**Product:** battery robotic lawn mower for small private gardens, working inside a boundary wire.

**Who and why**
- Owners who want the grass trimmed a little every day, without attention and without noise on the terrace.

**Volume:** 100,000 a year.

**Mowing**
- Cutting width at least 160 mm.
- Cutting height adjustable by the owner without tools, at least from 25 to 45 mm.
- Uneven lawns: must not hang up on bumps of 10 mm.
- Ground speed at least 0.3 m/s; slopes to 30%.
- One hour of mowing per charge.
- Turns away from obstacles that it hits; notices rain.

**Size and mass**
- At most 560 × 400 × 230 mm (length, width, height), to pass under garden furniture.
- At most 9 kg, to be carried by one person.

**Loads**
- 130 N rearward on the nose.
- 80 N upward under the cutting unit.
- 6 N m at a driven wheel.

**Safety and environment**
- Blades stop within 2 s when the user presses stop or lifts the nose.
- EN 50636-2-107 for robotic mowers.
- IPX4; outdoors all season, in sun, wet grass and dirt.

**Must fit**
- Our existing slide-on tool battery: 20 V peak, 18 V nominal, 2 Ah, 76 × 48 × 116 mm, 0.4 kg. The owner can take it out.
- Our existing 24 V charging station. It touches two contacts on the mower's right side, 80 mm apart, 152 mm above the lawn, with their tips 172.5 mm from the mower's middle plane.

**Maker**
- Power-tool and garden-tool maker with its own plastics moulding.
- Moulding tools may have side slides, but no unscrewing cores.
- Assembly by hand with power screwdrivers; no trimming or adjusting at the end of the line.

The designer's answer:

**What the lawn asks of the wheels**

I size the drive at the limits: 9 kg on a 30% slope. With rolling drag of a tenth of the wheel load, the mower needs 88 N × (0.287 + 0.096) = 34 N. Two driven wheels of 101 mm radius share that, so each gives 1.7 N m. The blocked-wheel case of 6 N m sizes the parts.

Two driven rear wheels and one free caster turn the mower on the spot. A steered axle would need another actuator and more room to turn. The big wheels suit rough grass, and at 202 mm they are the tallest part of the mower.

A 42 mm brushless motor gives 20 W at 4,000 rpm, or 0.048 N m. For 0.3 m/s the wheel must turn at 28 rpm, so the ratio may be 140 at most. Two planetary stages of 4.8 give only 23. Three give 110.6, which means 36 rpm and 0.38 m/s. I rate the wheel at 3 N m; at 75% gear efficiency the motor then gives 3 / (110.6 × 0.75) = 0.036 N m. The 6 N m peak takes 0.072 N m, a short overload. A worm gear would waste battery and couldn't be pushed by hand.

At 6 N m each pin of the last stage carries 6 / (3 × 0.0126) = 159 N, and each tooth contact half of that. On 6.7 mm of full tooth width at module 0.7, this is about 51 MPa at a planet's root and 58 MPa at the 15-tooth sun's: easy for sintered steel, too much for acetal. The first stage carries a twenty-third of the torque and runs fastest, so its planets are acetal, for quietness. Rings, carriers and slow planets are pressed and sintered, which suits the volume and lets me press keys and lead-ins into them.

The output shaft is hardened stainless steel in two 6001 bearings. Both sit in one bore of a die-cast aluminium housing, so one boring set-up aligns them.

**A battery between two motors**

Each drive reaches inward from y 111 to y 30, which leaves 60 mm between the motors. The pack is 76 mm wide lying flat, so it can't lie there. Standing on end it is 48 mm thick, and its box clears the motors by about 3 mm. It slides up on rails through the floor and shuts behind a gasketed door with four screws. The price is a hump in the rear body and a screwdriver for every battery change.

The body is deep behind x 71 for drives and battery, and steps up to z 90 over the cutter and caster. The main board lies between the battery and the cutting unit.

**Letting the cutter ride over bumps**

A fixed disc would hang the mower on the first bump and unload its wheels. A cutter on a vertical slide is the obvious cure, but bumps push at its edge, 107 mm off centre. A 55 mm long guide with dirty friction of 0.3 jams once the force is more than 55 / (2 × 0.3) = 92 mm out. So I hang the unit on two parallel links of 36 mm. They keep it level through 15 mm of rise, and it comes down by its own weight on to a tower of the tub. A smooth skid round the front and sides of the guard turns a bump into lift.

For the height I reject a knob on top, which needs a shaft through the sealed lid. Instead the owner turns the round guard from below. Guard, motor and disc go up and down together in a drum, on a three-start thread of 120 mm lead, so a quarter turn covers 20 to 50 mm and the motor cable twists only 90°. The thread is short lugs on helical ribs, which mould without unscrewing cores. Its slope is about 28°, so it would run down by itself; three spring arms click into flutes at four heights.

The disc runs directly on a 45 W motor at 2,800 rpm, rated 0.15 N m. Three blades swing freely and sweep 180 mm. Each pulls outward with 0.0029 kg × 0.072 m × 293² = 18 N, so a glass-filled nylon disc with brass inserts carries them. The guard's rim reaches 5 mm below the blades.

**Sealing a body that breathes**

A soft rubber bellows closes the gap between drum and tub. Each full float displaces about 111 cm² × 15 mm = 167 cm³. In roughly 5 litres of enclosed air that would raise the pressure by 3.4 kPa and push back with some 38 N. So the floor has a 16 mm breather with a splash cap, and the boards need varnish against damp, which isn't in the model yet. The lid squeezes a 4 mm silicone cord by 1 mm all round.

**Knowing when to stop**

The caster's stem drops 6 mm when the nose is lifted and takes a magnet away from a sensor. I estimate 13 N on the caster. Its spring and its own weight still push it down with 5.1 N at full drop, so a push of (13 − 5.1) × 315 / 172 = 14 N under the disc lets it drop all the way. The float needs about 21 N at full rise, also an estimate. So a bump can look like a lift, although the bellows has only 1 mm walls. As drawn up, the circuit counts a lift after 0.5 s. That is too short and must become 1 s: at 0.38 m/s the guard, 214 mm across, takes 0.56 s to cross even a narrow bump. In 1 s it clears one that is 0.38 × 1 − 0.214 = 0.17 m long; whether that is enough is to be tested. With 0.7 s of braking the blades would then stand after 1.7 s of the 2 s allowed, which leaves 0.3 s for the caster to drop.

The stop button is 42 × 76 mm and stands on two springs without a guide that could cock. Its two magnets work separate sensors, so one failure still means stop. Stop or lift shorts the motor windings. The disc and rotor have about 0.00035 kg m²; at the rated 0.15 N m they would stop in 0.7 s.

A shell on springs could sense collisions, but needs more joints and seals. I screw the shell down and read wheel current and an inertial sensor. Two arms of the bumper butt against lugs under the tub, so a blow doesn't shear their screws.

**Materials, leads and building order**

At 100,000 a year the housings are injection moulded: glass-filled polypropylene for tub, wheels and guard, ASA where the sun shines on covers and shell, plain polypropylene for the bumper, which must give. Links and motor cup are glass-filled nylon for strength. The drum is acetal, because the cup slides in it. Motors, bearings, shaft seals, battery, breather and connectors are bought.

The tub is the base. Breather, caster bushes, battery box and drives go in first, then the float with its bellows, the cup with its motor, the caster and the boards. The blade motor's lead makes a loop over the drum for float and turn. The lid's leads let it stand 130 mm above the tub while they are plugged in. Covers, bumper, shell, wheels and disc follow. A blade comes off with one screw, and a wheel with one under its snap-on cap.

**Against the brief**

- Size: met, about 508 × 361 × 202 mm of 560 × 400 × 230 mm. Mass: met, 8 of 9 kg.
- Cutting width: met, 180 mm for 160. Height: met, 20 to 50 mm for 25 to 45, by hand.
- Bumps: 15 mm of float; the lift delay must still go up to 1 s, and riding over them without a false lift signal is to be tested.
- Speed: met, 0.38 m/s for 0.3, at rated motor speed.
- Slope: torque met, 1.7 of 3 N m. Grip to be tested; the wheels need friction of about 0.45 on wet grass.
- One hour: to be tested. The pack holds 18 V × 2 Ah = 36 Wh, less than the blade motor draws in an hour at full rating. It relies on light daily cuts: blade, wheels and electronics must average under 36 W together, and that sum is still to be made.
- Nose, 130 N: to be tested; all of it at the tip of one lug gives 130 × 7 × 6 / (25 × 3²) = 24 MPa, of some 80 that the tub's material bears.
- Cutting unit, 80 N: to be tested. One ear of the gland may take it all, at about 74 MPa before the notch of its screw hole. Work that out first, and thicken the 2.5 mm ear if it doesn't hold.
- Wheel, 6 N m: to be tested. The wheel's plastic bore sees about 30 MPa at the edge of the flats.
- Blade stop, boundary wire, collision and rain sensing, noise, IPX4, a season outdoors: to be tested.
- EN 50636-2-107: missed; the shell's foot is 44 mm above the lawn. At the 50 mm setting the guard's rim is 45 mm up and stops nothing that fits under the shell, so before release shell, bumper and the covers' skirts must come down until the standard's probes can't reach the blades. This costs clearance over bumps, and those of 10 mm must still pass. How low each edge must be for the probes, and may be for the bumps, is still to be worked out; the model doesn't have the lower edges.
- Station: met; contacts 80 mm apart at 152 mm, tips at 172.5 mm. Battery: its 76 × 48 × 116 mm fit the chamber, and the owner can take it out; rails and terminals must still be checked against the pack's drawing.
- Tools: met, no unscrewing cores. Assembly: missed so far; it is by hand, with nothing to adjust at the end, but press fits, glue and a welded caster ball need more than screwdrivers. Can the buyer's line take a hand press, a glue station and an ultrasonic welder? The release waits for the answer.

design.py (build123d, millimetres) builds the pieces and their assembly, and ends with product, the parts list, where each made piece names the folder of its shop programs. Its other words: bodies: what moves as one, the first standing still; joins: how the copies of a body hold; joints: a tree, each at 0 in the pose drawn; holds_by: the pair that keeps a setting, or hand, or load; lifted: off the floor for this move; stops: copies that meet at the end of a range; loops: pins that close a linkage; couples: gears, screws, belts and cables; followers: pushed along until they touch; rolls: how it runs on the floor; springs: their two ends; cables: drawn only; order: each copy with the way it comes from, and how far; show: about six seconds of the product at work; along: threaded on before the wire is fixed; limbs: a latch, tab or flap that bends as part of its piece; yearly: how many are made in a year; spec: the ratings, loads, sizes and flows of such a product; turn: leaves its place by turning; drives: what moves each axis. Part 1 of 3:

FILE: design.py
"""Robotic lawn mower with two driven wheels, a front caster and a floating three-blade disc.

x runs forward from the rear axle, y to the mower's left, z up from the lawn.
"""
import math
from functools import cache

from build123d import *


# ---- Mouldings in general
WALL = 3
DRAFT = 0.75
SCREW, BOSS, PILOT, CLEAR = 3.9, 8, 3.1, 4.5  # thread-forming housing screw, its boss, pilot and clearance hole
SMALL_SCREW, SMALL_BOSS, SMALL_PILOT, SMALL_CLEAR = 2.9, 6, 2.3, 3.2  # the same for boards and inner parts

# ---- Axes
AXLE_Z = 101
DISC_X = 172
CUT_HEIGHT = 40  # as set
CUT_HEIGHTS = (20, 30, 40, 50)
FLOAT = 15  # free rise of the cutting unit
CASTER_X, CASTER_TRAIL, CASTER_R, CASTER_DROP = 330, 15, 32, 6

# ---- Shell
SHELL_REAR, SHELL_FOOT, SHELL_ROOT = 116, 44, 60
SHELL_PLAN = [(60, 176), (120, 176), (180, 176), (240, 175), (290, 172), (325, 164), (360, 146), (382, 125), (395, 96), (403, 52), (406, 0)]
SKIRT_ROWS = [(176.5, 407.5, 30, 30), (170, 406, 123, 114)]  # half width, nose, height at the root, height at the nose
SHOULDER_ROWS = [SKIRT_ROWS[1], (138, 379, 179, 155), (122, 361, 194, 168)]
CROWN_R, CROWN_X, SHELL_TOP, DECK_TOP = 1600, 95, 180, 168.5  # shell and deck are crowned about one centre
ARM_REAR, ARM_EDGE, SHELL_LIP = 97, 87, 6
OPENING = [(20, -133.5, 0), (136, -133.5, 4), (143, -141.7, 9), (281, -141.7, 9), (283, -113, 8), (292, -101, 5), (269, -42, 25),
           (269, 42, 25), (293, 103, 7), (254, 128, 18), (209, ARM_EDGE, 22), (ARM_REAR, ARM_EDGE, 10), (ARM_REAR, 150, 0), (20, 150, 0)]
SCOOP_Z, SCOOP_Y, SCOOP_X, SCOOP_SLOPE, SCOOP_R, LEDGE_Z = 131, 141, 145, 12, 7, 152
PLATE = (108, 197, 96, 114)  # recess for the name plate
NOTCH = [(131, 38, 0), (92, 96, 22), (0, 99, 400)]  # half of the bumper's notch, in y and z
SHELL_SCREWS, SHELL_PILOTS = [(131, 147, 124), (268, 152, 112)], (25, 34, 16, 28)  # x, y and seat of each pair; depth of each hole
SHELL_RIB, GUSSET_SLOPE, NOSE_GAP = 1.4, 20, 0.3

# ---- Bumper
BUMPER_BORDER, BUMPER_RIB_PITCH, BUMPER_RIB_TOP, BUMPER_FOOT = 4.5, 51, 84, 50
PANEL_ROWS = [(158, 393, 30, 30), (166, 401, 123, 114)]
BUMPER_STEP, BUMPER_FRAME, PILASTER = 1.2, 13, 17  # the frame round the four bays, and its uprights under the ribs
BUMPER_Y, BUMPER_SCREWS_X = 50, (333, 303)
BUMPER_SCREWS = [(x, BUMPER_Y) for x in BUMPER_SCREWS_X]
ARM_W, ARM_Z, ARM_SEAT, ARM_END, ARM_KNEE, ARM_WALL = 25, (70, 89.5), 86.2, 295, 360, 2.4  # the bumper's two arms

# ---- Body
SEAL_HALF = [(352, 58, 35), (282, 112, 45), (114, 112, 14), (96, 104, 24), (-62, 104, 18)]  # middle of the seal
SKIRT_OUT, SKIRT_DATUM = 20, 165  # the covers' sides stand so far outside the seal, at that height
SKIRT_Z, GUARD_SKIRT_Z, GUARD_SKIRT_END, REAR_SKIRT_Z = 132, 55, 120, 72
BARREL_R, BODY_HALF = 92.5, 124
BLEND = [(52, 177.5), (68, 168), (92, 161)]  # the barrel runs out into the deck
VALLEY_Z, VALLEY_HALF, VALLEY_FRONT, VALLEY_SLOPE, VALLEY_R = 146, 63, 47, 36, 12
SEAM_HALF = [(77, 72, 14), (62, 96, 14), (62, 160, 0), (-140, 160, 0)]
SEAM_GAP = 0.6
HUMP_Z, HUMP_SLOPE, SPINE_KNEE, SPINE_FALL = 173.5, 12, 80, 3.2
SPINE_HALF = [(193, 38, 6), (181, 50, 12), (111, 50, 24), (92, 44, 24), (-31, 44, 16)]
RAMP_HALF, RAMP_Z = [(280, 52, 8), (225, 46, 8)], 162.3
CONSOLE, CONSOLE_Z, CONSOLE_SLOPE = (93, 224, -44.5, 44.5, 22), 181, 15
GUTTER_HALF, GUTTER_DEPTH, SUMP = [(235, 54, 27), (176, 54, 6)], 0.9, (232, 0, 2.2, 11)
RAIN_GUTTER = [(135, -94, 1), (141.5, -103, 4), (141.5, -140, 0), (152, -140, 0), (152, -101, 0), (141, -90, 1)]
SHOULDER_Y, SHOULDER_END = 121, 160  # the deck's right edge is bevelled behind the pod
KEYPAD, KEYPAD_T, KEYPAD_SEAT = (98, 171, -39.5, 39.5, 17), 0.25, CONSOLE_Z - 0.4
KEY_X, KEY_PITCH, KEY = 114, 15.6, 12
WINDOW, WINDOW_T, WINDOW_LAP = (132, 159, -27, 27, 3), 1.5, 3
STOP_X, STOP_L, STOP_W, STOP_R, STOP_TOP, STOP_TRAVEL = 196, 42, 76, 16, 184.5, 3
WELL_Z, DRAIN_W, DRAIN_TOP = 168.5, 11, 177
CATCH_Z, CATCH_T, CATCH_REACH = 173.3, 1.1, 1.15
STOP_MAGNET, STOP_PITCH, STOP_ROCK, SPRING_POCKET = (6, 3), 25, 0.6, 0.5  # two magnets, each in a spring; more room fore and aft lets the button rock
RAIN_PAD, RAIN_Z, RAIN_Y, RAIN_PINS = (92, 140), 166.4, -107, (123, 129)
POD_X, POD_Z, POD_L, POD_H, POD_R, POD_FACE, POD_SLOPE = 211, 152, 131, 32, 14, 141, 30
POD_BACK = [(130, -160, 0), (300, -160, 0), (300, -108, 0), (205, -108, 0), (190, -97, 10), (130, -97, 0)]
HOLDER_L, HOLDER_H, HOLDER_SEAT = 122, 24, 132
CONTACT_PITCH, CONTACT_T, CONTACT_TIP, CONTACT_ROOT = 80, 0.8, 172.5, 165
CONTACT_TAIL, CONTACT_END, SHEATH_D, SHEATH_END = 4.8, 100, 7.4, 107.5  # the tails are 4.8 x 0.8 flat tabs
TONGUE_PITCH, TONGUE_T, TONGUE_SCREW_Y = 36, 2.4, 123  # they hold the contact holder
GROMMET, RECEPTACLE, RECEPTACLE_Y, CHARGE_WIRE = (10, 7, 2), (7.4, 3.8, 9), 107, 1.8  # hole, bore and panel; width, height and length

# ---- Tub and lid
RIM_Z, GROOVE_Z, GROOVE_W, CHANNEL_W, CORD, TONGUE_Z = 136, 131, 5, 9, 4, 134
TUB_WALL, TUB_DRAFT, TUB_Z, FLOOR_Z, STEP_X = 4, 1.5, 44, 90, 71
REAR_SCREWS = [(52, 114, 90), (-52, 114, 90), (-72, 75, 180)]  # x, y and the way the ear points
FRONT_SCREWS = [(149, 122, 90), (213, 122, 90), (323, 93, 52), (362, 26, 0)]
BLISTER_Z = 149.5  # over the two nose screws, under the shell
LID_REAR, LID_HALF, DOME, DOME_Z = -78, 119.5, (-28, 90, -32.5, 32.5, 6), 167.5
LID_RIB_X, LID_RIBS = -53, (28, 14)  # they keep the lid on the seal between its screws: depth of the rear one, height of those at the sides

# ---- Wheels
WHEEL_R, TREAD_R, WHEEL_IN, WHEEL_W, LUGS = 101, 93, 133, 39.5, 24
LUG_TIP, LUG_ROOT, TREAD_STEP = 3.2, 9, 1.5
RIM_R, RIM_BORE, RIM_END, WEB_Z, HUB_Z = 86, 83, 37, (26, 30), (18, 38)
SPLINES, SPLINE, SPLINE_Z = 12, (8, 2), (4, 14)
CAP_R, CAP_TOP, CAP_WALL, CAP_CLIPS = 82.1, 47.5, 2.4, 6
CAP_RECESS, POCKET_R, POCKET_Z, POCKET_ANGLE, POCKET_CORNER, SPOKE = (31, 35), (44, 73), (38.5, 43.3), 76, 3.5, 8.5
LEFT_WHEEL_TURN = 7.5

# ---- Wheel drive, along the axle from the inner face of the bearing housing's flange
DRIVE_Y = 111
MODULE, SUN, PLANET, STAGES, BACKLASH = 0.7, 15, 21, 3, 0.06
RING = SUN + 2 * PLANET
STAGE_RATIO, ORBIT = 1 + RING / SUN, MODULE * (SUN + PLANET) / 2
STAGE, GEAR_W, CARRIER_T, CARRIER_D, PIN_D, SHIM_T = 13, 7.7, 4, 34, 4, 0.5
RING_D, SPIGOT_D, SPIGOT_H, TIE_R, TIE_LUG = 50, 46.6, 1.2, 26.8, 7.4
RING_KEY, TOOTH_LEAD = 4, (1.2, 0.5)  # the teeth are tapered off at their ends, so deep and so long
LEAD_IN, LAND = 0.3, 0.2  # a pressed chamfer ends in a flat, so that its punch has no feather edge
PLATE_T, WHEEL_MOTOR, MOTOR_PILOT, MOTOR_PCD = 3.5, (42, 37, 5), 16, 25  # the motor's diameter, length and shaft
SHAFT_D, SHAFT_FLATS, SHAFT_START, INNER_FLATS = 12, 9, -5.8, 6.8
BEARING, BEARING_AT, SPACER_D, NOSE_END = (12, 28, 8), (9, 22), 16, 39  # ball bearing 6001
LIP_SEAL = (15, 26, 7)  # it runs on the shaft's collar
FLANGE, FLANGE_T, DRIVE_SCREWS = (74, 58), 4, [(32, 18), (-32, 18)]
PORT, COLLAR, GASKET_T, GASKET_GAP = 50.5, 3.2, 1.5, 1.2  # the tub's square port

# ---- Cutting unit: disc, cup and guard from the blades' underside, drum and tower from the lawn
CUT_WIDTH, BLADE, BLADE_EYE, BLADE_HOLE, BEVEL = 180, (35, 18, 0.7), 13, 6.3, 20
BLADE_PIVOT = CUT_WIDTH / 2 - (BLADE[0] - BLADE_EYE) - 0.5
DISC_R, DISC_T, DISC_Z, DISH_Z, DISC_PCD = 78, 2.8, 1.2, 9.7, 29
HUB_D, HUB_PILOT, HUB_T, HUB_TOP = 40, 14, 6, 22
GUARD_R, GUARD_Z, GUARD_FOOT, GUARD_SCREW_R = 97, 19, -5, 28.2
SKID, SKID_ENDS = [(103, -0.5), (107.5, 7)], (150, 240)  # knee and tip of the guard's skid; between these angles it gives way to the tub
CUP_R, CUP_WALL, CUP_FLOOR, CUP_TOP = 33.5, 2.4, 27, 81
BLADE_MOTOR, BLADE_MOTOR_PCD, BLADE_END, BLADE_FLAT = (57, 52, 12), 32, 8, 7  # the shaft is stepped down at its end
LEAD, THREAD_Z, THREAD_T, THREAD_PLAY, THREAD_LUG = 120, 65, 3.5, 0.25, 8  # three-start thread
DETENT_ARM, DETENT_Z, DETENT_APEX = (35, 37.6), (69.5, 80.5), 40.9  # radii of the three spring arms, their height, point of their noses
DETENT_RAMP, DETENT_FLANK = 30, 55  # slopes of a nose: toward the arm's free end, toward its root
DETENT_FOOT, DETENT_ROOT, DETENT_NOSE, DETENT_END = 67, 73, 106, 109.5  # angles along an arm
DRUM_BORE, DRUM_R, DRUM_Z, DRUM_TOP, COLUMN_R, COLUMN_D = 39.3, 42.6, 76.2, 131, 45.5, 8.2
TOWER_BORE, TOWER_R, TOWER_TOP = 51.6, 54.5, 117  # the drum passes it with 1 mm of air or more
GLAND_Z, WIPER_T = FLOOR_Z - FLOAT, 1.5
BELLOWS_Z, BELLOWS_TOP, BELLOWS_T, CUFF = 98, 128, 1.2, 7  # the bellows' ends; wall and length of its cuffs
FOLDS, FOLD_R, FOLD_T, FOLD_BEND = 3, (56, 63), 1, 1.4  # its folds: root and crest, wall, bend; 50 Shore A, so that the deck floats lightly
MOTOR_RING, RING_GROOVE = (44, 2), (2.7, 1.5)  # O-ring under the blade motor; width and depth of its groove
LINK_L, LINK_W, LINK_EYE, LINK_DROOP, LINK_PIN = 36, 40, 9, 17, (4, 50)  # two trailing links keep the floating unit level
LINK_X, LINK_Z, CHEEK, CHEEK_X = 70, (103.5, 135.5), (20.2, 24.2), (63, 77)  # their pins on the drum; its cheeks, across and along
BRACKET_X, BRACKET_Z, BRACKET_Y, BRACKET_SCREWS_X, PEG_D = (80, 113), 104, 33, (86, 108), 3.6  # ahead of the disc

# ---- Caster
STEM_D, STEM_BEND, CRANK_Y, CRANK_Z, STEM_TOP = 8, 10, 40, (60, 75), 127
BALL_HALF, BALL_WALL, BALL_HUB, STEM_END = 24, 3, 22.5, -30
BALL_PLAY = 0.8  # to each washer: the polyamide ball swells in wet grass
BUSH_Z, CROSS_PIN, WASHER_T, STEM_WASHER = (FLOOR_Z, 118), (2.5, 14), 1.6, (24, 8.4, 2)  # the ends of the stem's tower
CASTER_SPRING, CASTER_SPRING_FREE = (19.8, 1, 14), 28  # outside, wire, fitted length; free length: 3.5 to 6 N, for a caster of 1.6 N
RING_MAGNET = (20, 12, 3)
BOOT_R, BOOT_Z, BOOT_SEAT = 12, (98.5, 136), 106

# ---- Battery and boards
PACK, PACK_X, PACK_Z, PACK_BODY = (76, 48, 116), 18, 45, 39  # slide-on tool pack
RAIL_W, RAIL_NECK, RAIL_TOP, BOX_WALL = 50, 42, 137, 2
TERMINALS, TERMINAL = (-13, 0, 13), (4.8, 0.8, 22)  # minus, thermistor, plus; 4.8 x 0.8 flat tabs
PORCH, PORCH_Z = (58, 80), 68  # finger room on both sides of the pack
BOX_SCREWS, BOX_EAR_Z, DOOR_SCREWS = [(-31, 14), (33, 48)], 56, [(-12, 52), (48, 52)]
DOOR, DOOR_RIM, FOAM_T, FOAM_GAP = (93, 120), 5, 3, 2
BOARD_T, SWITCH_H = 1.6, 15.5  # the keys' stems end 0.1 under the film
MAIN_Z, MAIN_SCREWS = 101, [(77, 90), (171, 91), (77, 28)]
MAIN_HALF = [(104, 32, 3), (124, 56, 3), (146, 70, 3), (177, 70, 3), (177, 96, 3), (34, 96, 3), (34, 33, 3), (65, 33, 3)]
DISPLAY_Z, DISPLAY, DISPLAY_SCREWS = 163.4, (95.5, 214, -38, 38, 8), [(128, -34), (128, 34), (165, -33.5), (165, 33.5)]
COIL_Z, COIL, COIL_SCREWS = 126, (286, 316, -70, 70, 3), [(296, 34)]
VENT, VENT_D = (250, 70), 16  # the floating deck pumps its air through this breather
FORKS = [(228, -94, 112, 2, 2.2), (198, -94, 118, 2, 2.2), (190, 80, 134, 1, 4)]  # they grip the leads: x, y, z, strands and their diameter
# Plugs: columns, rows and pitch; two rows are Micro-Fit 3.0, one row is JST PH
CONNECTORS = {"Motor": (4, 2, 3), "Battery": (3, 2, 3), "Charge": (1, 2, 3), "Display": (10, 1, 2), "Coil": (5, 1, 2), "Rain": (2, 1, 2)}
WHEEL_PLUGS, BLADE_PLUG, BATTERY_PLUG, CHARGE_PLUG = [(46, -68), (46, 68)], (159, 83), (72, -12), (160, -88)
DISPLAY_PLUGS, COIL_PLUGS, RAIN_PLUG = [(70, 11), (99.5, 14)], [(172, -78.5), (291, 14)], (99.5, -16)


# ---------------------------------------------------------------- Drafted bodies that the mouldings are built from

def tan(degrees):
    return math.tan(math.radians(degrees))


def cos(degrees):
    return math.cos(math.radians(degrees))


def polar(r, degrees):
    return r * cos(degrees), r * cos(degrees - 90)


def rect(x0, x1, y0, y1, r=0):
    return [(x0, y0, r), (x1, y0, r), (x1, y1, r), (x0, y1, r)]


def pad(x, y, length, width, r=0):
    return rect(x - length / 2, x + length / 2, y - width / 2, y + width / 2, r)


def both(half):
    """The corners of a plan that is symmetric about the middle line, from those of its left side."""
    return [*half, *((x, -y, r) for x, y, r in reversed(half))]


def pairs(places):
    return [(x, side * y) for x, y, *_ in places for side in (-1, 1)]


def rising(z, x0=300, x1=430):
    """All that lies over a face which passes the nose at z and is drafted toward it."""
    return RIGHT * prism([(x0, z + (x0 - 400) * tan(1), 0), (x1, z + (x1 - 400) * tan(1), 0), (x1, 120, 0), (x0, 120, 0)], -200, 200, 0)


def outline(corners, grow=0.0, z=0.0):
    """A polygon of corners (x, y, radius), anticlockwise, offset outward by grow."""
    points, bends, edges = [Vector(x, y, z) for x, y, _ in corners], [], []
    for k, point in enumerate(points):
        a, b = (point - points[k - 1]).normalized(), (points[(k + 1) % len(points)] - point).normalized()
        turn = math.atan2(a.cross(b).Z, a.dot(b))
        point += Vector(a.Y + b.Y, -a.X - b.X) * (grow / (1 + a.dot(b)))
        radius = corners[k][2] and max(corners[k][2] + grow * math.copysign(1, turn), 0.3)
        reach = radius * math.tan(abs(turn) / 2)
        bends.append((point - a * reach, a, point + b * reach))
    for (start, way, end), (following, _, _) in zip(bends, bends[1:] + bends[:1]):
        if (end - start).length > 1e-6:
            edges.append(Edge.make_tangent_arc(start, way, end))
        if (following - end).length > 1e-6:
            edges.append(Edge.make_line(end, following))
    return Wire(edges)


def prism(corners, z0, z1, draft=DRAFT, grow=0.0, edge=0.0, foot=0.0):
    """The outline at z0, drawn to z1 and narrowing by the draft; edge rounds it at z1, foot at z0."""
    solid = Solid.make_loft([outline(corners, grow, z0), outline(corners, grow - abs(z1 - z0) * tan(draft), z1)], ruled=True)
    for radius, z in ((edge, z1), (foot, z0)):
        if radius > 0:
            solid = solid.fillet(radius, [e for e in solid.edges() if abs(e.center().Z - z) < 1e-4])
    return solid


def post(x, y, d, z0, z1, draft=0.5):
    """A round post or core pin of diameter d at z0, narrowing toward z1."""
    height, base = abs(z1 - z0), Plane((x, y, z0), x_dir=(1, 0, 0), z_dir=(0, 0, z1 - z0))
    return Solid.make_cone(d / 2, d / 2 - height * tan(draft), height, base) if draft else Solid.make_cylinder(d / 2, height, base)


def turned(profile):
    """A body of revolution about z from corners (r, z) or (r, z, radius), anticlockwise."""
    return Solid.revolve(Plane.XZ * Face(outline([(*p, 0)[:3] for p in profile])), 360, Axis.Z)


def pilot(x, y, z0, z1, d=PILOT):
    """The cored hole of a screw boss, with a lead-in at its mouth z0."""
    way, foot = math.copysign(1, z1 - z0), d / 2 - abs(z1 - z0) * tan(0.5)
    profile = [(0, z0 - way), (d / 2 + 0.4, z0 - way), (d / 2 + 0.4, z0), (d / 2, z0 + 0.4 * way), (foot, z1), (0, z1)]
    return Pos(x, y) * turned(profile[::int(way)])


def slab(z0, z1, x0=-600, x1=600, y0=-600, y1=600):
    return Solid.make_box(x1 - x0, y1 - y0, z1 - z0, Plane((x0, y0, z0)))


def around(shape, count, start=0.0):
    return [Rot(0, 0, start + k * 360 / count) * shape for k in range(count)]


def across(shape, x):
    """A feature of one side that is symmetric about x, and its twin on the other."""
    return [shape, Pos(2 * x) * Rot(0, 0, 180) * shape]


def crown(top):
    """All that lies under the spherical crown whose highest point is at top."""
    return Solid.make_sphere(CROWN_R - SHELL_TOP + top, Plane((CROWN_X, 0, SHELL_TOP - CROWN_R), x_dir=(0, 0, -1), z_dir=(0, 1, 0)))


def crown_z(top, x, y):
    return SHELL_TOP - CROWN_R + math.sqrt((CROWN_R - SHELL_TOP + top) ** 2 - (x - CROWN_X) ** 2 - y**2)


RIGHT = Plane.XZ  # sketches in x and z, drawn out to the mower's right
FRONT = Plane.YZ  # sketches in y and z, drawn out forward


# ---------------------------------------------------------------- Shell and bumper

def shell_section(row, inset):
    half, nose, root_z, nose_z = row
    along = [((x - SHELL_ROOT) / (SHELL_PLAN[-1][0] - SHELL_ROOT), y / SHELL_PLAN[0][1]) for x, y in SHELL_PLAN]
    along += [(u, -v) for u, v in along[-2::-1]]
    points = [Vector(SHELL_ROOT + u * (nose - inset - SHELL_ROOT), v * (half - inset), root_z + u * (nose_z - root_z)) for u, v in along]
    steps = [math.dist(a, b) for a, b in zip(SHELL_PLAN, SHELL_PLAN[1:])]
    steps += steps[::-1]
    curve = Edge.make_spline(points, parameters=[sum(steps[:k]) for k in range(len(points))])
    return Wire([curve, Edge.make_line(points[-1], points[0])])


def skirt_body(inset):
    return Solid.make_loft([shell_section(row, inset) for row in SKIRT_ROWS], ruled=True)


def shell_body(inset):
    """Skirt, shoulder and crowned top, less the scoop for the station's arms; inset gives the room inside."""
    sections = [shell_section(row, inset * lean) for row, lean in zip(SHOULDER_ROWS, (1, 1.25, 1.45))]
    scoop = prism(rect(SCOOP_X, 460, -240, -SCOOP_Y, 16), SCOOP_Z - inset, 200, -SCOOP_SLOPE, inset * 0.81, foot=SCOOP_R + inset)
    ledge = slab(LEDGE_Z - inset, 210, 0, SCOOP_X + 15, -240, -110)
    return (skirt_body(inset) + (Solid.make_loft(sections) & crown(SHELL_TOP - inset))) - scoop - ledge


def opening(grow=0.0):
    return prism(OPENING, SCOOP_Z - 8, 200, -0.6, grow)


def notch(grow=0.0, draft=0.0):
    corners = [*NOTCH, *((-y, z, r) for y, z, r in NOTCH[-2::-1]), (-NOTCH[0][0], 0, 0), (NOTCH[0][0], 0, 0)]
    return FRONT * prism(corners, 350, 430, draft, grow)


def wheel_relief():
    """Behind the shell's rear edge, which leans back over the left wheel to carry the arm."""
    left = [(0, 0, 0), (SHELL_REAR, 0, 0), (SHELL_REAR, 124, 0), (ARM_REAR - 4, 174, 0), (0, 174, 0)]
    return RIGHT * prism(left, -260, 0, 0) + slab(0, 210, 0, SHELL_REAR, -260, 0)


SHELL_SEATS = [(x, side * y, z) for x, y, z in SHELL_SCREWS for side in (-1, 1)]


def shell_post(x, y, z):
    """A screw post with a gusset fore and aft and a web out to the skirt"""
    reach = (188 - z) * tan(GUSSET_SLOPE)
    gussets = Solid.make_loft([outline(pad(x, y, BOSS - 2, SHELL_RIB), 0, z + 2), outline(pad(x, y, BOSS - 2 + 2 * reach, 2 * SHELL_RIB), 0, 190)], ruled=True)
    return post(x, y, BOSS - 0.5, z, 190, -0.5).fuse(gussets, prism(pad(x, y + math.copysign(15, y), SHELL_RIB, 30), z + 5, 190, -0.5))


def nose_ribs():
    """They pass a collision on to the top cover, in line with its nose screws"""
    skirt = SEAL_HALF[0][0] + SKIRT_OUT + (SKIRT_DATUM - SKIRT_Z) * tan(0.6)
    return [prism(rect(skirt + NOSE_GAP, 410, y - SHELL_RIB / 2 - 0.2, y + SHELL_RIB / 2 + 0.2), SKIRT_Z, 170, -0.6) for _, y in pairs(FRONT_SCREWS[-1:])]


@cache
def make_shell():
    with BuildPart() as shell:
        add(shell_body(0))
        room = shell_body(WALL) - ((opening(2.2) & slab(0, 210, y0=-108)) - crown(SHELL_TOP - SHELL_LIP))  # a lip edges the opening
        add(room - [*(shell_post(*seat) for seat in SHELL_SEATS), *nose_ribs()], mode=Mode.SUBTRACT)
        add([pilot(x, y, z, z + depth) for (x, y, z), depth in zip(SHELL_SEATS, SHELL_PILOTS)], mode=Mode.SUBTRACT)
        add([opening(), notch(), wheel_relief(), slab(0, SHELL_FOOT)], mode=Mode.SUBTRACT)
        add(prism(rect(*PLATE, 2), 165, 185, -3) - crown(SHELL_TOP - 1), mode=Mode.SUBTRACT)
    return shell.part


def bumper_rib(y, inset):
    """A wedge-shaped rib that grows toward the lawn."""
    front = 406 - 3 * (y / BUMPER_RIB_PITCH) ** 2 - inset
    rows = [(BUMPER_FOOT - 4 - inset, 4.4, front - 3.8), (BUMPER_FOOT + 3, 4.4, front), (BUMPER_RIB_TOP - 5 * inset, 2.6 + inset / 3, front - 5)]
    plans = [[(385, y - w + inset - 1.6, 0), (x, y - w + inset + 0.6, 0), (x, y + w - inset - 0.6, 0), (385, y + w - inset + 1.6, 0)] for _, w, x in rows]
    return Solid.make_loft([outline(plan, 0, row[0]) for plan, row in zip(plans, rows)], ruled=True)


def bumper_panel(inset):
    """The recessed panel, which tucks in toward the lawn."""
    return Solid.make_loft([shell_section(row, inset) for row in PANEL_ROWS], ruled=True)


def bumper_bays():
    """Four round-cornered bays between the frame and its uprights."""
    (foot_y, foot_z, _), (knee_y, knee_z, knee_r), (_, top, _) = NOTCH
    near, far = PILASTER / 2, BUMPER_RIB_PITCH + PILASTER / 2
    inner = rect(near, BUMPER_RIB_PITCH - near, foot_z, top - BUMPER_FRAME, 8)
    outer = [(far, foot_z, 0), (foot_y - 1.2 * BUMPER_FRAME, foot_z, 0), (knee_y - 0.55 * BUMPER_FRAME, knee_z - BUMPER_FRAME, knee_r - 8), (far, top - BUMPER_FRAME - 1.5, 8)]
    return [FRONT * prism([(side * y, z, r) for y, z, r in bay[::side]], 350, 430, -0.6) for bay in (inner, outer) for side in (-1, 1)]


def bumper_arm(y):
    """It narrows toward its end under the tub, and deepens into a gusset at the panel."""
    low, high = ARM_Z
    under = [(ARM_END - 1, 0, 0), (402, 0, 0), (402, BUMPER_FOOT, 0), (ARM_KNEE, low - 0.7, 0), (ARM_END - 1, low, 0)]
    return FRONT * prism(rect(y - ARM_W / 2, y + ARM_W / 2, BUMPER_FOOT, high, 2), 400, ARM_END, 0.5) - RIGHT * prism(under, -100, 100, 0)


def bumper_holes():
    """Clearance holes with a flat seat for the screw's head."""
    return [post(x, y, BOSS + 1, 20, ARM_SEAT) + post(x, y, CLEAR, ARM_SEAT, FLOOR_Z + 1) for x, y in pairs(BUMPER_SCREWS)]


@cache
def make_bumper():
    ribs = [k * BUMPER_RIB_PITCH for k in (-1, 0, 1)]
    with BuildPart() as bumper:
        add(skirt_body(-0.6) - notch(-BUMPER_BORDER - 0.9, -0.6))
        add([(bumper_panel(-BUMPER_STEP) - bumper_bays() + bumper_panel(0)) & rising(BUMPER_FOOT), *(bumper_rib(at, 0) & rising(BUMPER_FOOT - 2.5) for at in ribs)])
        add([bumper_panel(WALL), *(bumper_rib(at, 2.4) for at in ribs)], mode=Mode.SUBTRACT)
        add(notch(0.1, 0.6) & rising(SHELL_FOOT + 1.4), mode=Mode.INTERSECT)
        for y in (-BUMPER_Y, BUMPER_Y):  # channel-shaped arms reach back under the tub
            half = ARM_W / 2 - (400 - ARM_END) * tan(0.5) - ARM_WALL
            add((bumper_arm(y) - FRONT * prism(rect(y - half, y + half, 30, ARM_SEAT - 0.05, 1), ARM_END - 1, 400, 0.5)) & bumper_panel(1))
        add(bumper_holes(), mode=Mode.SUBTRACT)
    return bumper.part


# ---------------------------------------------------------------- Top cover and rear cover

SEAL_LINE = both(SEAL_HALF)


def sides(inset):
    return prism(SEAL_LINE, 40, 200, 0.6, SKIRT_OUT - inset + (SKIRT_DATUM - 40) * tan(0.6))


def barrel(inset):
    """The drum about the axle, its rear wall and its run-out into the deck."""
    r, start = BARREL_R - inset, math.degrees(math.atan2(BLEND[0][1] - AXLE_Z, BLEND[0][0]))
    rear, top, knee = (Vector(0, AXLE_Z) + Vector(*polar(r, a)) for a in (178, 100, start))
    blend = [Vector(x - 0.3 * inset, z - inset) for x, z in BLEND[1:]]
    corners = [blend[1], Vector(blend[1].X, 40), Vector(rear.X - (rear.Y - 40) * tan(2), 40), rear]
    wire = Wire([Edge.make_three_point_arc(rear, top, knee), Edge.make_three_point_arc(knee, *blend), *(Edge.make_line(a, b) for a, b in zip(corners, corners[1:]))])
    return Solid.extrude(RIGHT.offset(-140) * Face(wire), (0, -280, 0))


def spine(inset):
    """The hump over the battery, which runs on as a plinth under the console."""
    top = HUMP_Z - inset
    fall = [(SPINE_KNEE, top, 0), (220, top - (220 - SPINE_KNEE) * tan(SPINE_FALL), 0), (220, 200, 0), (SPINE_KNEE, 200, 0)]
    return prism(both(SPINE_HALF), top, VALLEY_Z - 8, -HUMP_SLOPE, -inset * 0.81, foot=2.5 - inset) - RIGHT * prism(fall, -80, 80, 0)


def behind_seam(grow):
    return prism(both(SEAM_HALF), 30, 200, -0.5, grow - (SKIRT_DATUM - 30) * tan(0.5))


def rear_body(inset):
    valley = prism(rect(-160, VALLEY_FRONT, -VALLEY_HALF, VALLEY_HALF, 26), VALLEY_Z - inset, 200, -VALLEY_SLOPE, inset * tan(45 - VALLEY_SLOPE / 2), foot=VALLEY_R + inset)
    plan = prism(rect(-120, 85, -BODY_HALF, BODY_HALF), 41, 200, 0.6, (SKIRT_DATUM - 41) * tan(0.6) - inset)
    deck = crown(DECK_TOP - inset) & slab(60, 200, 40, 100, -135, 135)
    return ((barrel(inset) + deck) - valley + spine(inset)) & plan


def axle_notch():
    return RIGHT * prism([(-24, 40, 0), (24, 40, 0), (21, AXLE_Z + 21, 19), (-21, AXLE_Z + 21, 19)], -140, 140, 0)


@cache
def make_rear_cover():
    seat = RIM_Z + WALL
    with BuildPart() as cover:
        add(rear_body(0))
        add(rear_body(WALL) - [post(x, y, BOSS, seat, 195, -0.5) for x, y in pairs(REAR_SCREWS)], mode=Mode.SUBTRACT)
        add(behind_seam(-SEAM_GAP) & slab(REAR_SKIRT_Z, 200), mode=Mode.INTERSECT)
        add(axle_notch(), mode=Mode.SUBTRACT)
        add([pilot(x, y, seat, AXLE_Z + math.sqrt(BARREL_R**2 - x**2) - 7) for x, y in pairs(REAR_SCREWS)], mode=Mode.SUBTRACT)
    return cover.part


def pod(inset):
    """The housing of the charging contacts; its stepped back slopes down to the deck."""
    back = prism(POD_BACK, POD_Z + POD_H / 2 - inset + 1, 115, -POD_SLOPE, -(inset + 1) * tan(POD_SLOPE))
    section = pad(POD_X, POD_Z, POD_L, POD_H, POD_R)
    if inset:  # the room under it is open below
        body = RIGHT * prism([(x + math.copysign(0.4, x - POD_X), 120, 0) if z < POD_Z else (x, z, r) for x, z, r in section], POD_FACE, 62, -0.5, -inset) & sides(inset)
    else:
        body = prism(section, POD_FACE, 62, -0.5)
        body = RIGHT * body.chamfer(2.2, None, body.faces().sort_by(Axis.Z)[-1].edges())
    return body & back


def console(inset):
    return prism(rect(*CONSOLE), CONSOLE_Z - inset, 155, -CONSOLE_SLOPE, -inset * 0.77, foot=2 - inset)


def deck_body(inset):
    """The top cover's skin: deck, console and pod ahead of the seam, and the flat lid's dome behind it."""
    ramp = prism(both(RAMP_HALF), RAMP_Z - inset, 148, -35, -inset / 2)
    edge = crown_z(DECK_TOP, CROWN_X, SHOULDER_Y) - 1.41 * inset
    shoulder = FRONT * prism([(-SHOULDER_Y - 20, edge - 20, 0), (10 - SHOULDER_Y, edge + 10, 0), (-SHOULDER_Y - 20, edge + 10, 0)], CROWN_X, SHOULDER_END + inset, 0)
    plan = sides(inset)
    deck = ((crown(DECK_TOP - inset) & plan) - shoulder).fuse(barrel(inset) & plan, spine(inset), console(inset), ramp, pod(inset))
    dome = prism(rect(*DOME), DOME_Z - inset, RIM_Z - 2 * inset + 1, -1, -inset, foot=4 - inset)
    return (deck - behind_seam(inset)) + (dome & slab(0, 200, x1=86))


def stop_well(grow):
    return prism(pad(STOP_X, 0, STOP_L + STOP_ROCK, STOP_W, STOP_R), WELL_Z - grow, CONSOLE_Z + 1, -DRAFT, 0.35 + grow)


def gutters():
    """Shallow channels round the console's nose, with a sump, and between the rain pad and the pod."""
    floor = crown(DECK_TOP - GUTTER_DEPTH)
    sump = prism(pad(*SUMP, 0.8), crown_z(DECK_TOP, *SUMP[:2]) - 2.1, DECK_TOP, -1)
    return [prism(both(GUTTER_HALF), 160, DECK_TOP, -15).cut(floor, console(0), spine(0)), sump, prism(RAIN_GUTTER, 158, DECK_TOP, -1).cut(floor, pod(0))]


def drains():
    """Water leaves the well on both sides; the button's catches hook under the lower roof at the inner end."""
    inner = prism(rect(STOP_X - DRAIN_W / 2 + 1, STOP_X + DRAIN_W / 2 - 1, WELL_Z + 0.2, CATCH_Z), STOP_W / 2 - 1, STOP_W / 2 + 3, -0.5)
    return across(RIGHT * (inner + prism(rect(STOP_X - DRAIN_W / 2, STOP_X + DRAIN_W / 2, WELL_Z + 0.1, DRAIN_TOP), STOP_W / 2 + 2.4, 52, -0.5)), STOP_X)


KEY_PLACES = [(KEY_X, (k - 1.5) * KEY_PITCH) for k in range(4)]
STOP_PLACES = [side * STOP_PITCH / 2 for side in (-1, 1)]
CONTACT_PLACES = [side * CONTACT_PITCH / 2 for side in (-1, 1)]
TONGUE_PLACES = [side * TONGUE_PITCH / 2 for side in (-1, 1)]
STOP_SPRING, STOP_SPRING_FREE = (12, 0.8, STOP_TOP - 1.8 - WELL_Z + SPRING_POCKET), 19  # outside, wire, fitted length; free length


def pod_mouth():
    """The seat of the contact holder, its window, and the holes for the two grommets in the sealing rib."""
    seat = prism(pad(POD_X, POD_Z, HOLDER_L, HOLDER_H, HOLDER_H / 2 - 1), HOLDER_SEAT, POD_FACE + 1, -0.5, 0.15)
    holes = [post(POD_X + x, POD_Z, GROMMET[0] + 0.2, HOLDER_SEAT, 110, 0.3) for x in CONTACT_PLACES]
    return RIGHT * seat.fuse(prism(pad(POD_X, POD_Z, HOLDER_L - 10, HOLDER_H - 8, 6), HOLDER_SEAT + 1, HOLDER_SEAT - 4, 0.5), *holes)


def cradle(x):
    """It holds a receptacle behind its grommet, in line with the contact's tail."""
    (width, height, length), low = RECEPTACLE, POD_Z - RECEPTACLE[1] / 2 - 1
    back, roof = length - RECEPTACLE_Y, POD_Z + height / 2
    walls = prism(rect(x - width / 2 - 1.6, x + width / 2 + 1.6, 1 - RECEPTACLE_Y, back + 1.8), low, 175, -0.5)
    pocket = prism(rect(x - width / 2, x + width / 2, -RECEPTACLE_Y - 1, back), low - 1, 176, 0.5, 0.07) - prism(pad(x, back, 1.4, 30), roof, 177, -0.5)
    return walls.cut(pocket, prism(pad(x, back, height, 8), low - 1, roof, 0.5, 0.1))


def panel_recesses():
    """Seats of keypad and window, the holes under them, the stop button's well and the rain pins' dish."""
    seat = KEYPAD_SEAT
    return [prism(rect(*KEYPAD), seat, CONSOLE_Z + 1, -1, 0.25), prism(rect(*WINDOW), seat - WINDOW_T, seat + 0.2, -1, WINDOW_LAP + 0.2),
            prism(rect(*WINDOW), seat - 1, CONSOLE_Z - WALL - 0.5, 1), *(prism(pad(x, y, KEY, KEY, 2.5), seat + 0.2, CONSOLE_Z - WALL - 0.5, 1) for x, y in KEY_PLACES),
            stop_well(0), *(post(STOP_X + x, 0, STOP_SPRING[0] + 0.5, WELL_Z - SPRING_POCKET, WELL_Z + 1, -1) for x in STOP_PLACES),
            prism(pad(sum(RAIN_PINS) / 2, RAIN_Y, 20, 12, 5), RAIN_Z - 0.7, RAIN_Z + 1, -30), *(post(x, RAIN_Y, 2.1, RAIN_Z, RAIN_Z - 6, 0) for x in RAIN_PINS)]


def over_screw(x, y):
    """The height of the cover's skin over a front screw."""
    return POD_Z + POD_H / 2 if y < 0 and abs(x - POD_X) < 9 else max(crown_z(DECK_TOP, x, y) - 1, BLISTER_Z)


def under_lid():
    return prism(rect(-200, 100, -LID_HALF - 0.3, LID_HALF + 0.3), RIM_Z, 30, -0.6)


def under_skirts():
    return slab(0, GUARD_SKIRT_Z) + prism(rect(GUARD_SKIRT_END + 0.4, 500, -200, 200), SKIRT_Z, 1, -0.6)


@cache
def make_top_cover():
    tongue_z = POD_Z + TONGUE_T / 2 + 0.05
    with BuildPart() as cover:
        add(deck_body(0))
        add(gutters(), mode=Mode.SUBTRACT)
        add([prism(pad(x, y, BOSS, BOSS, BOSS / 2 - 0.1), BLISTER_Z, BLISTER_Z - 6, -5, foot=1.5) for x, y in pairs(FRONT_SCREWS[-1:])])
        add(prism(rect(LID_REAR, 80, -LID_HALF, LID_HALF, 5), TONGUE_Z - 1, RIM_Z + WALL) & behind_seam(1))
        add(prism(rect(*RAIN_PAD, RAIN_Y - 9, RAIN_Y + 9, 9), RAIN_Z, RAIN_Z - 4, -8, foot=0.6))
        # What hangs inside: sealing rib, screw bosses, cradles, the stop button's well and its drains
        rib = prism(SEAL_LINE, TONGUE_Z, 175, -0.5, 0.8) - prism(SEAL_LINE, TONGUE_Z - 1, 176, 0.5, -0.8)
        hanging = [rib, stop_well(2), prism(pad(*SUMP, 0.8), RAMP_Z - WALL - 0.8, DECK_TOP, -DRAFT, 2), prism(pad(STOP_X, 0, DRAIN_W + 4, 110), WELL_Z - 1.9, 185, -DRAFT) - stop_well(1),
                   *(post(x, y, BOSS, RIM_Z, 175, -0.5) for x, y in pairs(FRONT_SCREWS)),
                   *(post(POD_X + x, -TONGUE_SCREW_Y, SMALL_BOSS, tongue_z, 175, -0.5) for x in TONGUE_PLACES), *(cradle(POD_X + x) for x in CONTACT_PLACES),
                   *(post(x, y, SMALL_BOSS, DISPLAY_Z + BOARD_T, 185, -0.5) for x, y in DISPLAY_SCREWS)]
        add((deck_body(WALL) + under_lid()).cut(*hanging), mode=Mode.SUBTRACT)
        add(under_skirts(), mode=Mode.SUBTRACT)
        add([prism(pad(LID_RIB_X, 0, 1.6, 180), RIM_Z - LID_RIBS[0], RIM_Z + 1, -0.5),
             *(prism(pad(3, y, 121, 1.8), RIM_Z + WALL + LID_RIBS[1], RIM_Z + 1, -0.5) for _, y in pairs(SEAL_HALF[-1:]))])
        add([*panel_recesses(), *drains(), pod_mouth()], mode=Mode.SUBTRACT)
        add([*(pilot(x, y, RIM_Z, over_screw(x, y) - 2.2) for x, y in pairs(FRONT_SCREWS)),
             *(post(x, y, CLEAR, RIM_Z - 0.5, RIM_Z + WALL + 0.5) for x, y in pairs(REAR_SCREWS)),
             *(pilot(POD_X + x, -TONGUE_SCREW_Y, tongue_z, tongue_z + 11, SMALL_PILOT) for x in TONGUE_PLACES),
             *(pilot(x, y, DISPLAY_Z + BOARD_T, CONSOLE_Z - WALL, SMALL_PILOT) for x, y in DISPLAY_SCREWS)], mode=Mode.SUBTRACT)
    return cover.part


# ---------------------------------------------------------------- Console and charging contacts

def stop_body(inset):
    return prism(pad(0, 0, STOP_L, STOP_W, STOP_R), WELL_Z + STOP_TRAVEL - inset, STOP_TOP - inset, DRAFT, -inset, edge=2.8 - inset)


def catch_slits():
    return [prism(pad(x, side * STOP_W / 2, 1.6, 6), WELL_Z + STOP_TRAVEL - 1, CONSOLE_Z - 0.2, 1) for x in (-4.5, 4.5) for side in (-1, 1)]


@cache
def make_stop_button():
    foot, side = WELL_Z + STOP_TRAVEL, STOP_W / 2
    with BuildPart() as button:  # it has no guide that could cock: wherever it is pressed, one magnet or both sink 1.5 mm or more
        add(stop_body(0))
        add(stop_body(1.8), mode=Mode.SUBTRACT)
        add([post(x, 0, STOP_MAGNET[0] + 3.4, foot + 0.5, STOP_TOP - 1, -0.55) for x in STOP_PLACES])  # inside the springs
        for x in STOP_PLACES:  # the magnets sit in their ends
            add([post(x, 0, STOP_MAGNET[0] + 0.2, foot, foot + 0.5 + STOP_MAGNET[1], 0.6), post(x, 0, STOP_MAGNET[0] - 0.8, foot, STOP_TOP - 1.8)], mode=Mode.SUBTRACT)
        barb = [(side - 0.5, foot + 0.2, 0), (side + 0.05, foot + 0.2, 0), (side + CATCH_REACH, CATCH_Z - 0.3, 0), (side + CATCH_REACH, CATCH_Z, 0), (side - 0.5, CATCH_Z, 0)]
        add(around(FRONT * prism(barb, -3, 3, 0), 2))  # two catches on thinned arms
        add([*catch_slits(), *around(prism(rect(-4.2, 4.2, side - 4, side - CATCH_T), foot - 0.1, STOP_TOP - 3), 2)], mode=Mode.SUBTRACT)
    return button.part


@cache
def make_keypad():
    with BuildPart() as keypad:  # a closed film, which gives over the four switches
        with BuildSketch():
            add(Face(outline(rect(*KEYPAD))))
            add(Face(outline(rect(*WINDOW))), mode=Mode.SUBTRACT)
        extrude(amount=KEYPAD_T)
    return keypad.part


@cache
def make_window():
    with BuildPart() as window:
        add(prism(rect(*WINDOW), 0, WINDOW_T, 0, WINDOW_LAP))
        add(prism(rect(*WINDOW), WINDOW_T, WINDOW_T + KEYPAD_T, 1, -0.2))
    return window.part


def holder_body(inset):
    """About the middle of the pod, z outward from the mower's middle plane."""
    plug, face, collar = pad(0, 0, HOLDER_L, HOLDER_H, HOLDER_H / 2 - 1), POD_FACE + 2.5, POD_FACE + 10
    sweep = [(-25, face, 0), (25, face, 0), (37, collar, 0), (80, collar, 0), (80, 180, 0), (-80, 180, 0), (-80, collar, 0), (-37, collar, 0)]
    body = prism(plug, HOLDER_SEAT - inset, 160, DRAFT, -inset) - RIGHT * prism([(x, z - inset, 0) for x, z, _ in sweep], -20, 20, 0)
    for x in (-CONTACT_PITCH / 2, CONTACT_PITCH / 2):
        nose = prism(pad(x, 0, 36, 17, 7), face - 4 - inset, collar + 6 - inset, 3, -inset, edge=1.5 - inset)
        tip = Solid.make_loft([outline(pad(x, 0, 32, 12, 4), -inset, collar + 2 - inset), outline(pad(x, 0, 31, 6, 2.6), -inset, CONTACT_ROOT - inset)], ruled=True)
        body = body.fuse(nose, tip)
    return body


def tongue_holes():
    return [RIGHT * post(x, TONGUE_SCREW_Y, SMALL_CLEAR, -TONGUE_T, TONGUE_T, 0) for x in TONGUE_PLACES]


def holder_moulding():
    """The holder with a sheath for each contact's tail and two tongues for its screws, before the contacts' room is taken out."""
    with BuildPart() as holder:
        add(holder_body(0))
        add(holder_body(2) - slab(CONTACT_ROOT - 5, 200), mode=Mode.SUBTRACT)
        for x in CONTACT_PLACES:
            guard = [(x - 15, CONTACT_ROOT - 1, 0), (x - 1.5, CONTACT_ROOT - 1, 0), (x - 9, CONTACT_TIP + 0.5, 1), (x - 14.5, CONTACT_TIP + 0.5, 1.5)]
            add(RIGHT * prism(guard, -2, 2, 0) & prism(pad(x, 0, 40, 3.2), CONTACT_ROOT - 2, CONTACT_TIP + 1, 1))  # leads the station's arm on to the contact
            add([post(x, 0, SHEATH_D, SHEATH_END + 1, CONTACT_ROOT - 4.8, -0.5), post(x, 0, SHEATH_D, SHEATH_END + 1, SHEATH_END, 30)])
        add([prism(pad(x, 0, 9, TONGUE_T), TONGUE_SCREW_Y - 5, POD_FACE + 1, -0.5, -0.05) for x in TONGUE_PLACES])
        add(tongue_holes(), mode=Mode.SUBTRACT)
    return holder.part


CONTACTS = [Pos(x, CONTACT_T / 2) * RIGHT.location for x in CONTACT_PLACES]  # in the holder


@cache
def make_contact_holder():
    with BuildPart() as holder:
        add(holder_moulding())
        add([place * make_contact() for place in CONTACTS], mode=Mode.SUBTRACT)  # moulded in
    return holder.part


CONTACT_OUTLINE = [(-CONTACT_TAIL / 2, CONTACT_END, 1.2), (CONTACT_TAIL / 2, CONTACT_END, 1.2), (CONTACT_TAIL / 2, CONTACT_ROOT - 4, 1), (14, CONTACT_ROOT - 4, 1), (14, CONTACT_TIP, 1),
                   (-10, CONTACT_TIP, 0.5), (-CONTACT_TAIL / 2, CONTACT_ROOT - 2, 3)]
TAB_HOLE, TAB_HOLE_AT = 1.4, 3  # the receptacle's dimple locks here, so far from the tab's end


@cache
def make_contact():
    with BuildPart() as contact:
        with BuildSketch():
            add(Face(outline(CONTACT_OUTLINE)))
            with Locations((0, CONTACT_END + TAB_HOLE_AT)):
                Circle(TAB_HOLE / 2, mode=Mode.SUBTRACT)
        extrude(amount=CONTACT_T)
    return contact.part

RAIN_PIN = [(0, -9), (0.8, -9), (1, -8.6), (1, 0), (1.5, 0), (1.5, 1.5), (1.1, 2), (0, 2)]


@cache
def make_rain_pin():
    with BuildPart() as pin:
        add(turned(RAIN_PIN))
    return pin.part


# ---------------------------------------------------------------- Wheels: z runs outward from the inner face

def double_d(d, flats, z0, z1, draft=0.0):
    """A round of diameter d with two flats, narrowing from z0 toward z1."""
    return post(0, 0, d, z0, z1, draft) & prism(pad(0, 0, 2 * d, flats), z0, z1, draft)


def d_shape(d, flat, z0, z1, draft=0.0):
    """The same with one flat."""
    return post(0, 0, d, z0, z1, draft) & prism(rect(-d, d, -d, flat - d / 2), z0, z1, draft)


def led_in(section, d, flat, z0, z1):
    """A bore of that section, with a lead-in at its mouth z0."""
    return section(d, flat, z0, z1) + section(d + 2 * (LEAD_IN + LAND), flat + 2 * (LEAD_IN + LAND), z0, z0 + math.copysign(LEAD_IN, z1 - z0), 45)


def round_bore(d, z0, z1, land=0.0):
    """With a lead-in at both ends."""
    lead = [(d / 2 + land + LEAD_IN, 0), *([(d / 2 + land, LEAD_IN)] if land else []), (d / 2, LEAD_IN)]
    return turned([(0, z0), *((r, z0 + z) for r, z in lead), *((r, z1 - z) for r, z in lead[::-1]), (0, z1)])


def splines(grow):
    """Keys on the rim; in closed pockets of the tyre they carry torque and side load."""
    return around(prism(pad(RIM_R, 0, 2 * SPLINE[1], SPLINE[0], 1), SPLINE_Z[0] - grow, SPLINE_Z[1] + grow, 0.5, grow), SPLINES, 180 / SPLINES)


@cache
def make_tyre():
    middle = WHEEL_W / 2
    lug = [(TREAD_R - 1, -LUG_ROOT / 2 - 0.5, 0), (TREAD_R + 3, -LUG_TIP / 2 - 0.7, 4), (WHEEL_R, -LUG_TIP / 2, 0.8), (WHEEL_R, LUG_TIP / 2, 0.8), (TREAD_R + 3, LUG_TIP / 2 + 0.7, 4), (TREAD_R - 1, LUG_ROOT / 2 + 0.5, 0)]
    with BuildPart() as tyre:
        add(turned([(RIM_R + 0.6, 0), (TREAD_R + TREAD_STEP, 0), (TREAD_R + TREAD_STEP, middle), (TREAD_R, middle), (TREAD_R, WHEEL_W), (CAP_R + 0.4, WHEEL_W),
                    (CAP_R + 0.4, RIM_END), (RIM_R - 0.6, RIM_END), (RIM_R - 0.3, 1)]))
        add([*around(prism(lug, middle, WHEEL_W, 0), LUGS), *around(prism(lug, 0, middle, 0), LUGS, 180 / LUGS)])
        add(splines(0.1), mode=Mode.SUBTRACT)
    return tyre.part


def clip_windows():
    return around(prism(rect(RIM_BORE - 4, RIM_BORE + 0.7, -7, 7), -1, WEB_Z[1] + 2.5, 0.5), CAP_CLIPS)


@cache
def make_wheel():
    low, high = WEB_Z
    with BuildPart() as wheel:
        add(turned([(0, low), (RIM_BORE - 0.3, low), (RIM_BORE, 0), (RIM_R - 0.1, 0), (RIM_R, SPLINE_Z[0]), (RIM_R - 0.35, RIM_END), (RIM_BORE + 0.1, RIM_END), (RIM_BORE, high), (0, high)]))
        add(splines(0))
        add([double_d(SHAFT_D + 7.5, SHAFT_FLATS + 7.5, low + 1, end, 1) for end in HUB_Z])
        web = prism(rect(7, RIM_BORE + 1, -1.3, 1.3), low + 1, 2, 0.6)
        add(around(web - RIGHT * prism([(0, 0, 0), (60, 0, 0), (24, HUB_Z[0] + 1, 0), (0, HUB_Z[0] + 1, 0)], -3, 3, 0), SPLINES, 180 / SPLINES))
        add(around(RIGHT * prism([(CAP_R + 0.2, high + 2.2, 0), (RIM_BORE + 1, high + 2.2, 0), (RIM_BORE + 1, RIM_END - 0.5, 0), (RIM_BORE + 0.3, RIM_END - 0.5, 0), (CAP_R + 0.2, high + 3.7, 0)], -4, 4, 0), CAP_CLIPS))
        add(clip_windows(), mode=Mode.SUBTRACT)
        add(led_in(double_d, SHAFT_D + 0.1, SHAFT_FLATS + 0.1, *HUB_Z), mode=Mode.SUBTRACT)
    return wheel.part


def cap_body(inset):
    """The domed face with three narrow and three wide pockets between six spokes."""
    r, top, foot = CAP_R - inset, CAP_TOP - inset, WEB_Z[1] + 1 - 2 * inset
    dome = turned([(0, foot), (r, foot), (r - 0.15, WHEEL_W + 0.8 - 0.7 * inset, 3 - inset), (POCKET_R[1] + 2 - 0.2 * inset, top - 3.3, 20), (POCKET_R[0] - 2, top, 40),
                   (CAP_RECESS[1] + 0.2 * inset, top), (CAP_RECESS[0] + 0.2 * inset, top - 1.5), (0, top - 1.5)])
    (near, far), (deep, shallow) = POCKET_R, POCKET_Z
    floor = turned([(near - 8, deep - inset - 1.5), (far + 8, shallow - inset + 1.5), (far + 8, 52), (near - 8, 52)])
    with BuildSketch(Plane.XY.offset(CAP_TOP + 1)) as pockets:
        Circle(far + 0.7 + inset)
        Circle(near - 0.3 - inset, mode=Mode.SUBTRACT)
        spoke = Face(outline(rect(20, 90, -SPOKE / 2, SPOKE / 2), -inset - 0.2))
        add([s for side in (-1, 1) for s in around(Rot(0, 0, side * 3) * Pos(0, side * 13.5) * spoke, 3, POCKET_ANGLE)], mode=Mode.SUBTRACT)
        fillet(pockets.vertices(), POCKET_CORNER + inset)
    return dome.cut(*(Solid.extrude_taper(face, (0, 0, deep - CAP_TOP - 2 - inset), 10) & floor for face in pockets.sketch.faces()))


@cache
def make_wheel_cap():
    foot = WEB_Z[1]
    with BuildPart() as cap:
        add(cap_body(0))
        add(turned([(CAP_R - 1, foot), (CAP_R + 0.1, foot), (CAP_R + 0.7, foot + 1.7), (CAP_R + 0.7, foot + 2.4), (CAP_R - 1, foot + 2.4)]))  # bead that snaps behind the wheel's clips
        add(turned([(CAP_R - 3, foot), (CAP_R - 0.5, foot), (CAP_R - 0.5, foot + 2), (CAP_R - 3, foot + 2)]))
        add(cap_body(CAP_WALL), mode=Mode.SUBTRACT)
    return cap.part


# ---------------------------------------------------------------- Tub and battery bay

def tub_body(inset):
    """Deep at the rear for drives and battery, shallow over the cutting unit and the caster."""
    low, high, front = TUB_Z + inset, FLOOR_Z + inset, STEP_X - inset
    side = [(-100, low, 0), (front - (high - low) * tan(TUB_DRAFT), low, 7 - inset), (front, high, 3 + inset), (400, high, 0), (400, 200, 0), (-100, 200, 0)]
    body = prism(SEAL_LINE, RIM_Z + inset, 30, TUB_DRAFT, -1.2 - inset) & RIGHT * prism(side, -150, 150, 0)
    underside = [f for f in body.faces() if f.bounding_box().max.Z < high + 0.1]
    rim = [e for f in underside for e in f.edges() if sum(e in g.edges() for g in underside) == 1]
    return body.fillet(5 - inset, rim)


def band(half, z0, z1, draft):
    """A wall of that half width along the seal, narrowing from z0 toward z1."""
    return prism(SEAL_LINE, z0, z1, draft, half) - prism(SEAL_LINE, z0, z1, -draft, -half)


def drive_place(side):
    """Of the left (1) or right (-1) drive: z along the axle, outward."""
    return Plane((0, side * DRIVE_Y, AXLE_Z), x_dir=(1, 0, 0), z_dir=(0, side, 0)).location


def port():
    return prism(pad(0, 0, PORT, PORT, 9), -14, 1, -0.5)


def tray(x, y, seat, inset):
    """A bracket that steps down outside the rim and carries a boss of the shell."""
    near = SEAL_HALF[1][1] + (CHANNEL_W / 2 + 0.6 if inset else -4)
    return prism(rect(x - 9 + inset, x + 9 - inset, near, y + 9 - inset, 1), seat - WALL + inset, GROOVE_Z - 2 + inset, -DRAFT)


def over_tray(x, y, seat):
    """The bracket's sides fall toward its tip."""
    near, top = SEAL_HALF[1][1], GROOVE_Z - 2
    return FRONT * prism([(near, top, 0), (135, top, 0), (y + 10, seat + 2, 0), (y + 12, seat + 2, 0), (y + 12, RIM_Z + 1, 0), (near, RIM_Z + 1, 0)], x - 9.6, x + 9.6, 0)


def battery_room(grow, z0):
    """The pack's chamber, the T-slot that its rails run in, and the porch where a hand takes hold of it."""
    back, rail = PACK[1] / 2 - PACK_BODY, -PACK[1] / 2
    chamber = prism(rect(PACK_X - PACK[0] / 2, PACK_X + PACK[0] / 2, back, PACK[1] / 2, 4), PACK_Z + PACK[2] + 0.5 + grow, z0, -0.5, 0.3 + grow)
    neck = prism(rect(PACK_X - RAIL_NECK / 2, PACK_X + RAIL_NECK / 2, rail + 1, back + 3), RAIL_TOP + grow, z0, -0.5, 0.3 + grow)
    porch = prism(pad(PACK_X, 0, *PORCH, 4), PORCH_Z + grow, z0, -0.5, 0.3 + grow)
    return chamber.fuse(neck, porch, prism(rect(PACK_X - RAIL_W / 2, PACK_X + RAIL_W / 2, rail, rail + 5, 1), RAIL_TOP + grow, z0, -0.5, 0.3 + grow))


def fork(x, y, z, strands, d):
    """A cross-shaped post with a slot that a lead is pressed into."""
    floor, width = FLOOR_Z + TUB_WALL - 1, strands * d
    stem = prism(pad(x, y, 2, width + 5), z + 4, floor, -0.5) + prism(pad(x, y, 9, 2), z - d / 2 - 3, floor, -0.5)
    return stem - prism(pad(x, y, 4, width), z - d / 2 - 0.2, z + 5, -0.5)


BRACKET_SCREWS = pairs([(x, BRACKET_Y) for x in BRACKET_SCREWS_X])
BRACKET_PEGS = pairs([(sum(BRACKET_SCREWS_X) / 2, BRACKET_Y)])
SPRING_SEAT = BUSH_Z[0] - 1 + CASTER_SPRING[2]


def height_angle(height):
    return (height - CUT_HEIGHT) * 360 / LEAD
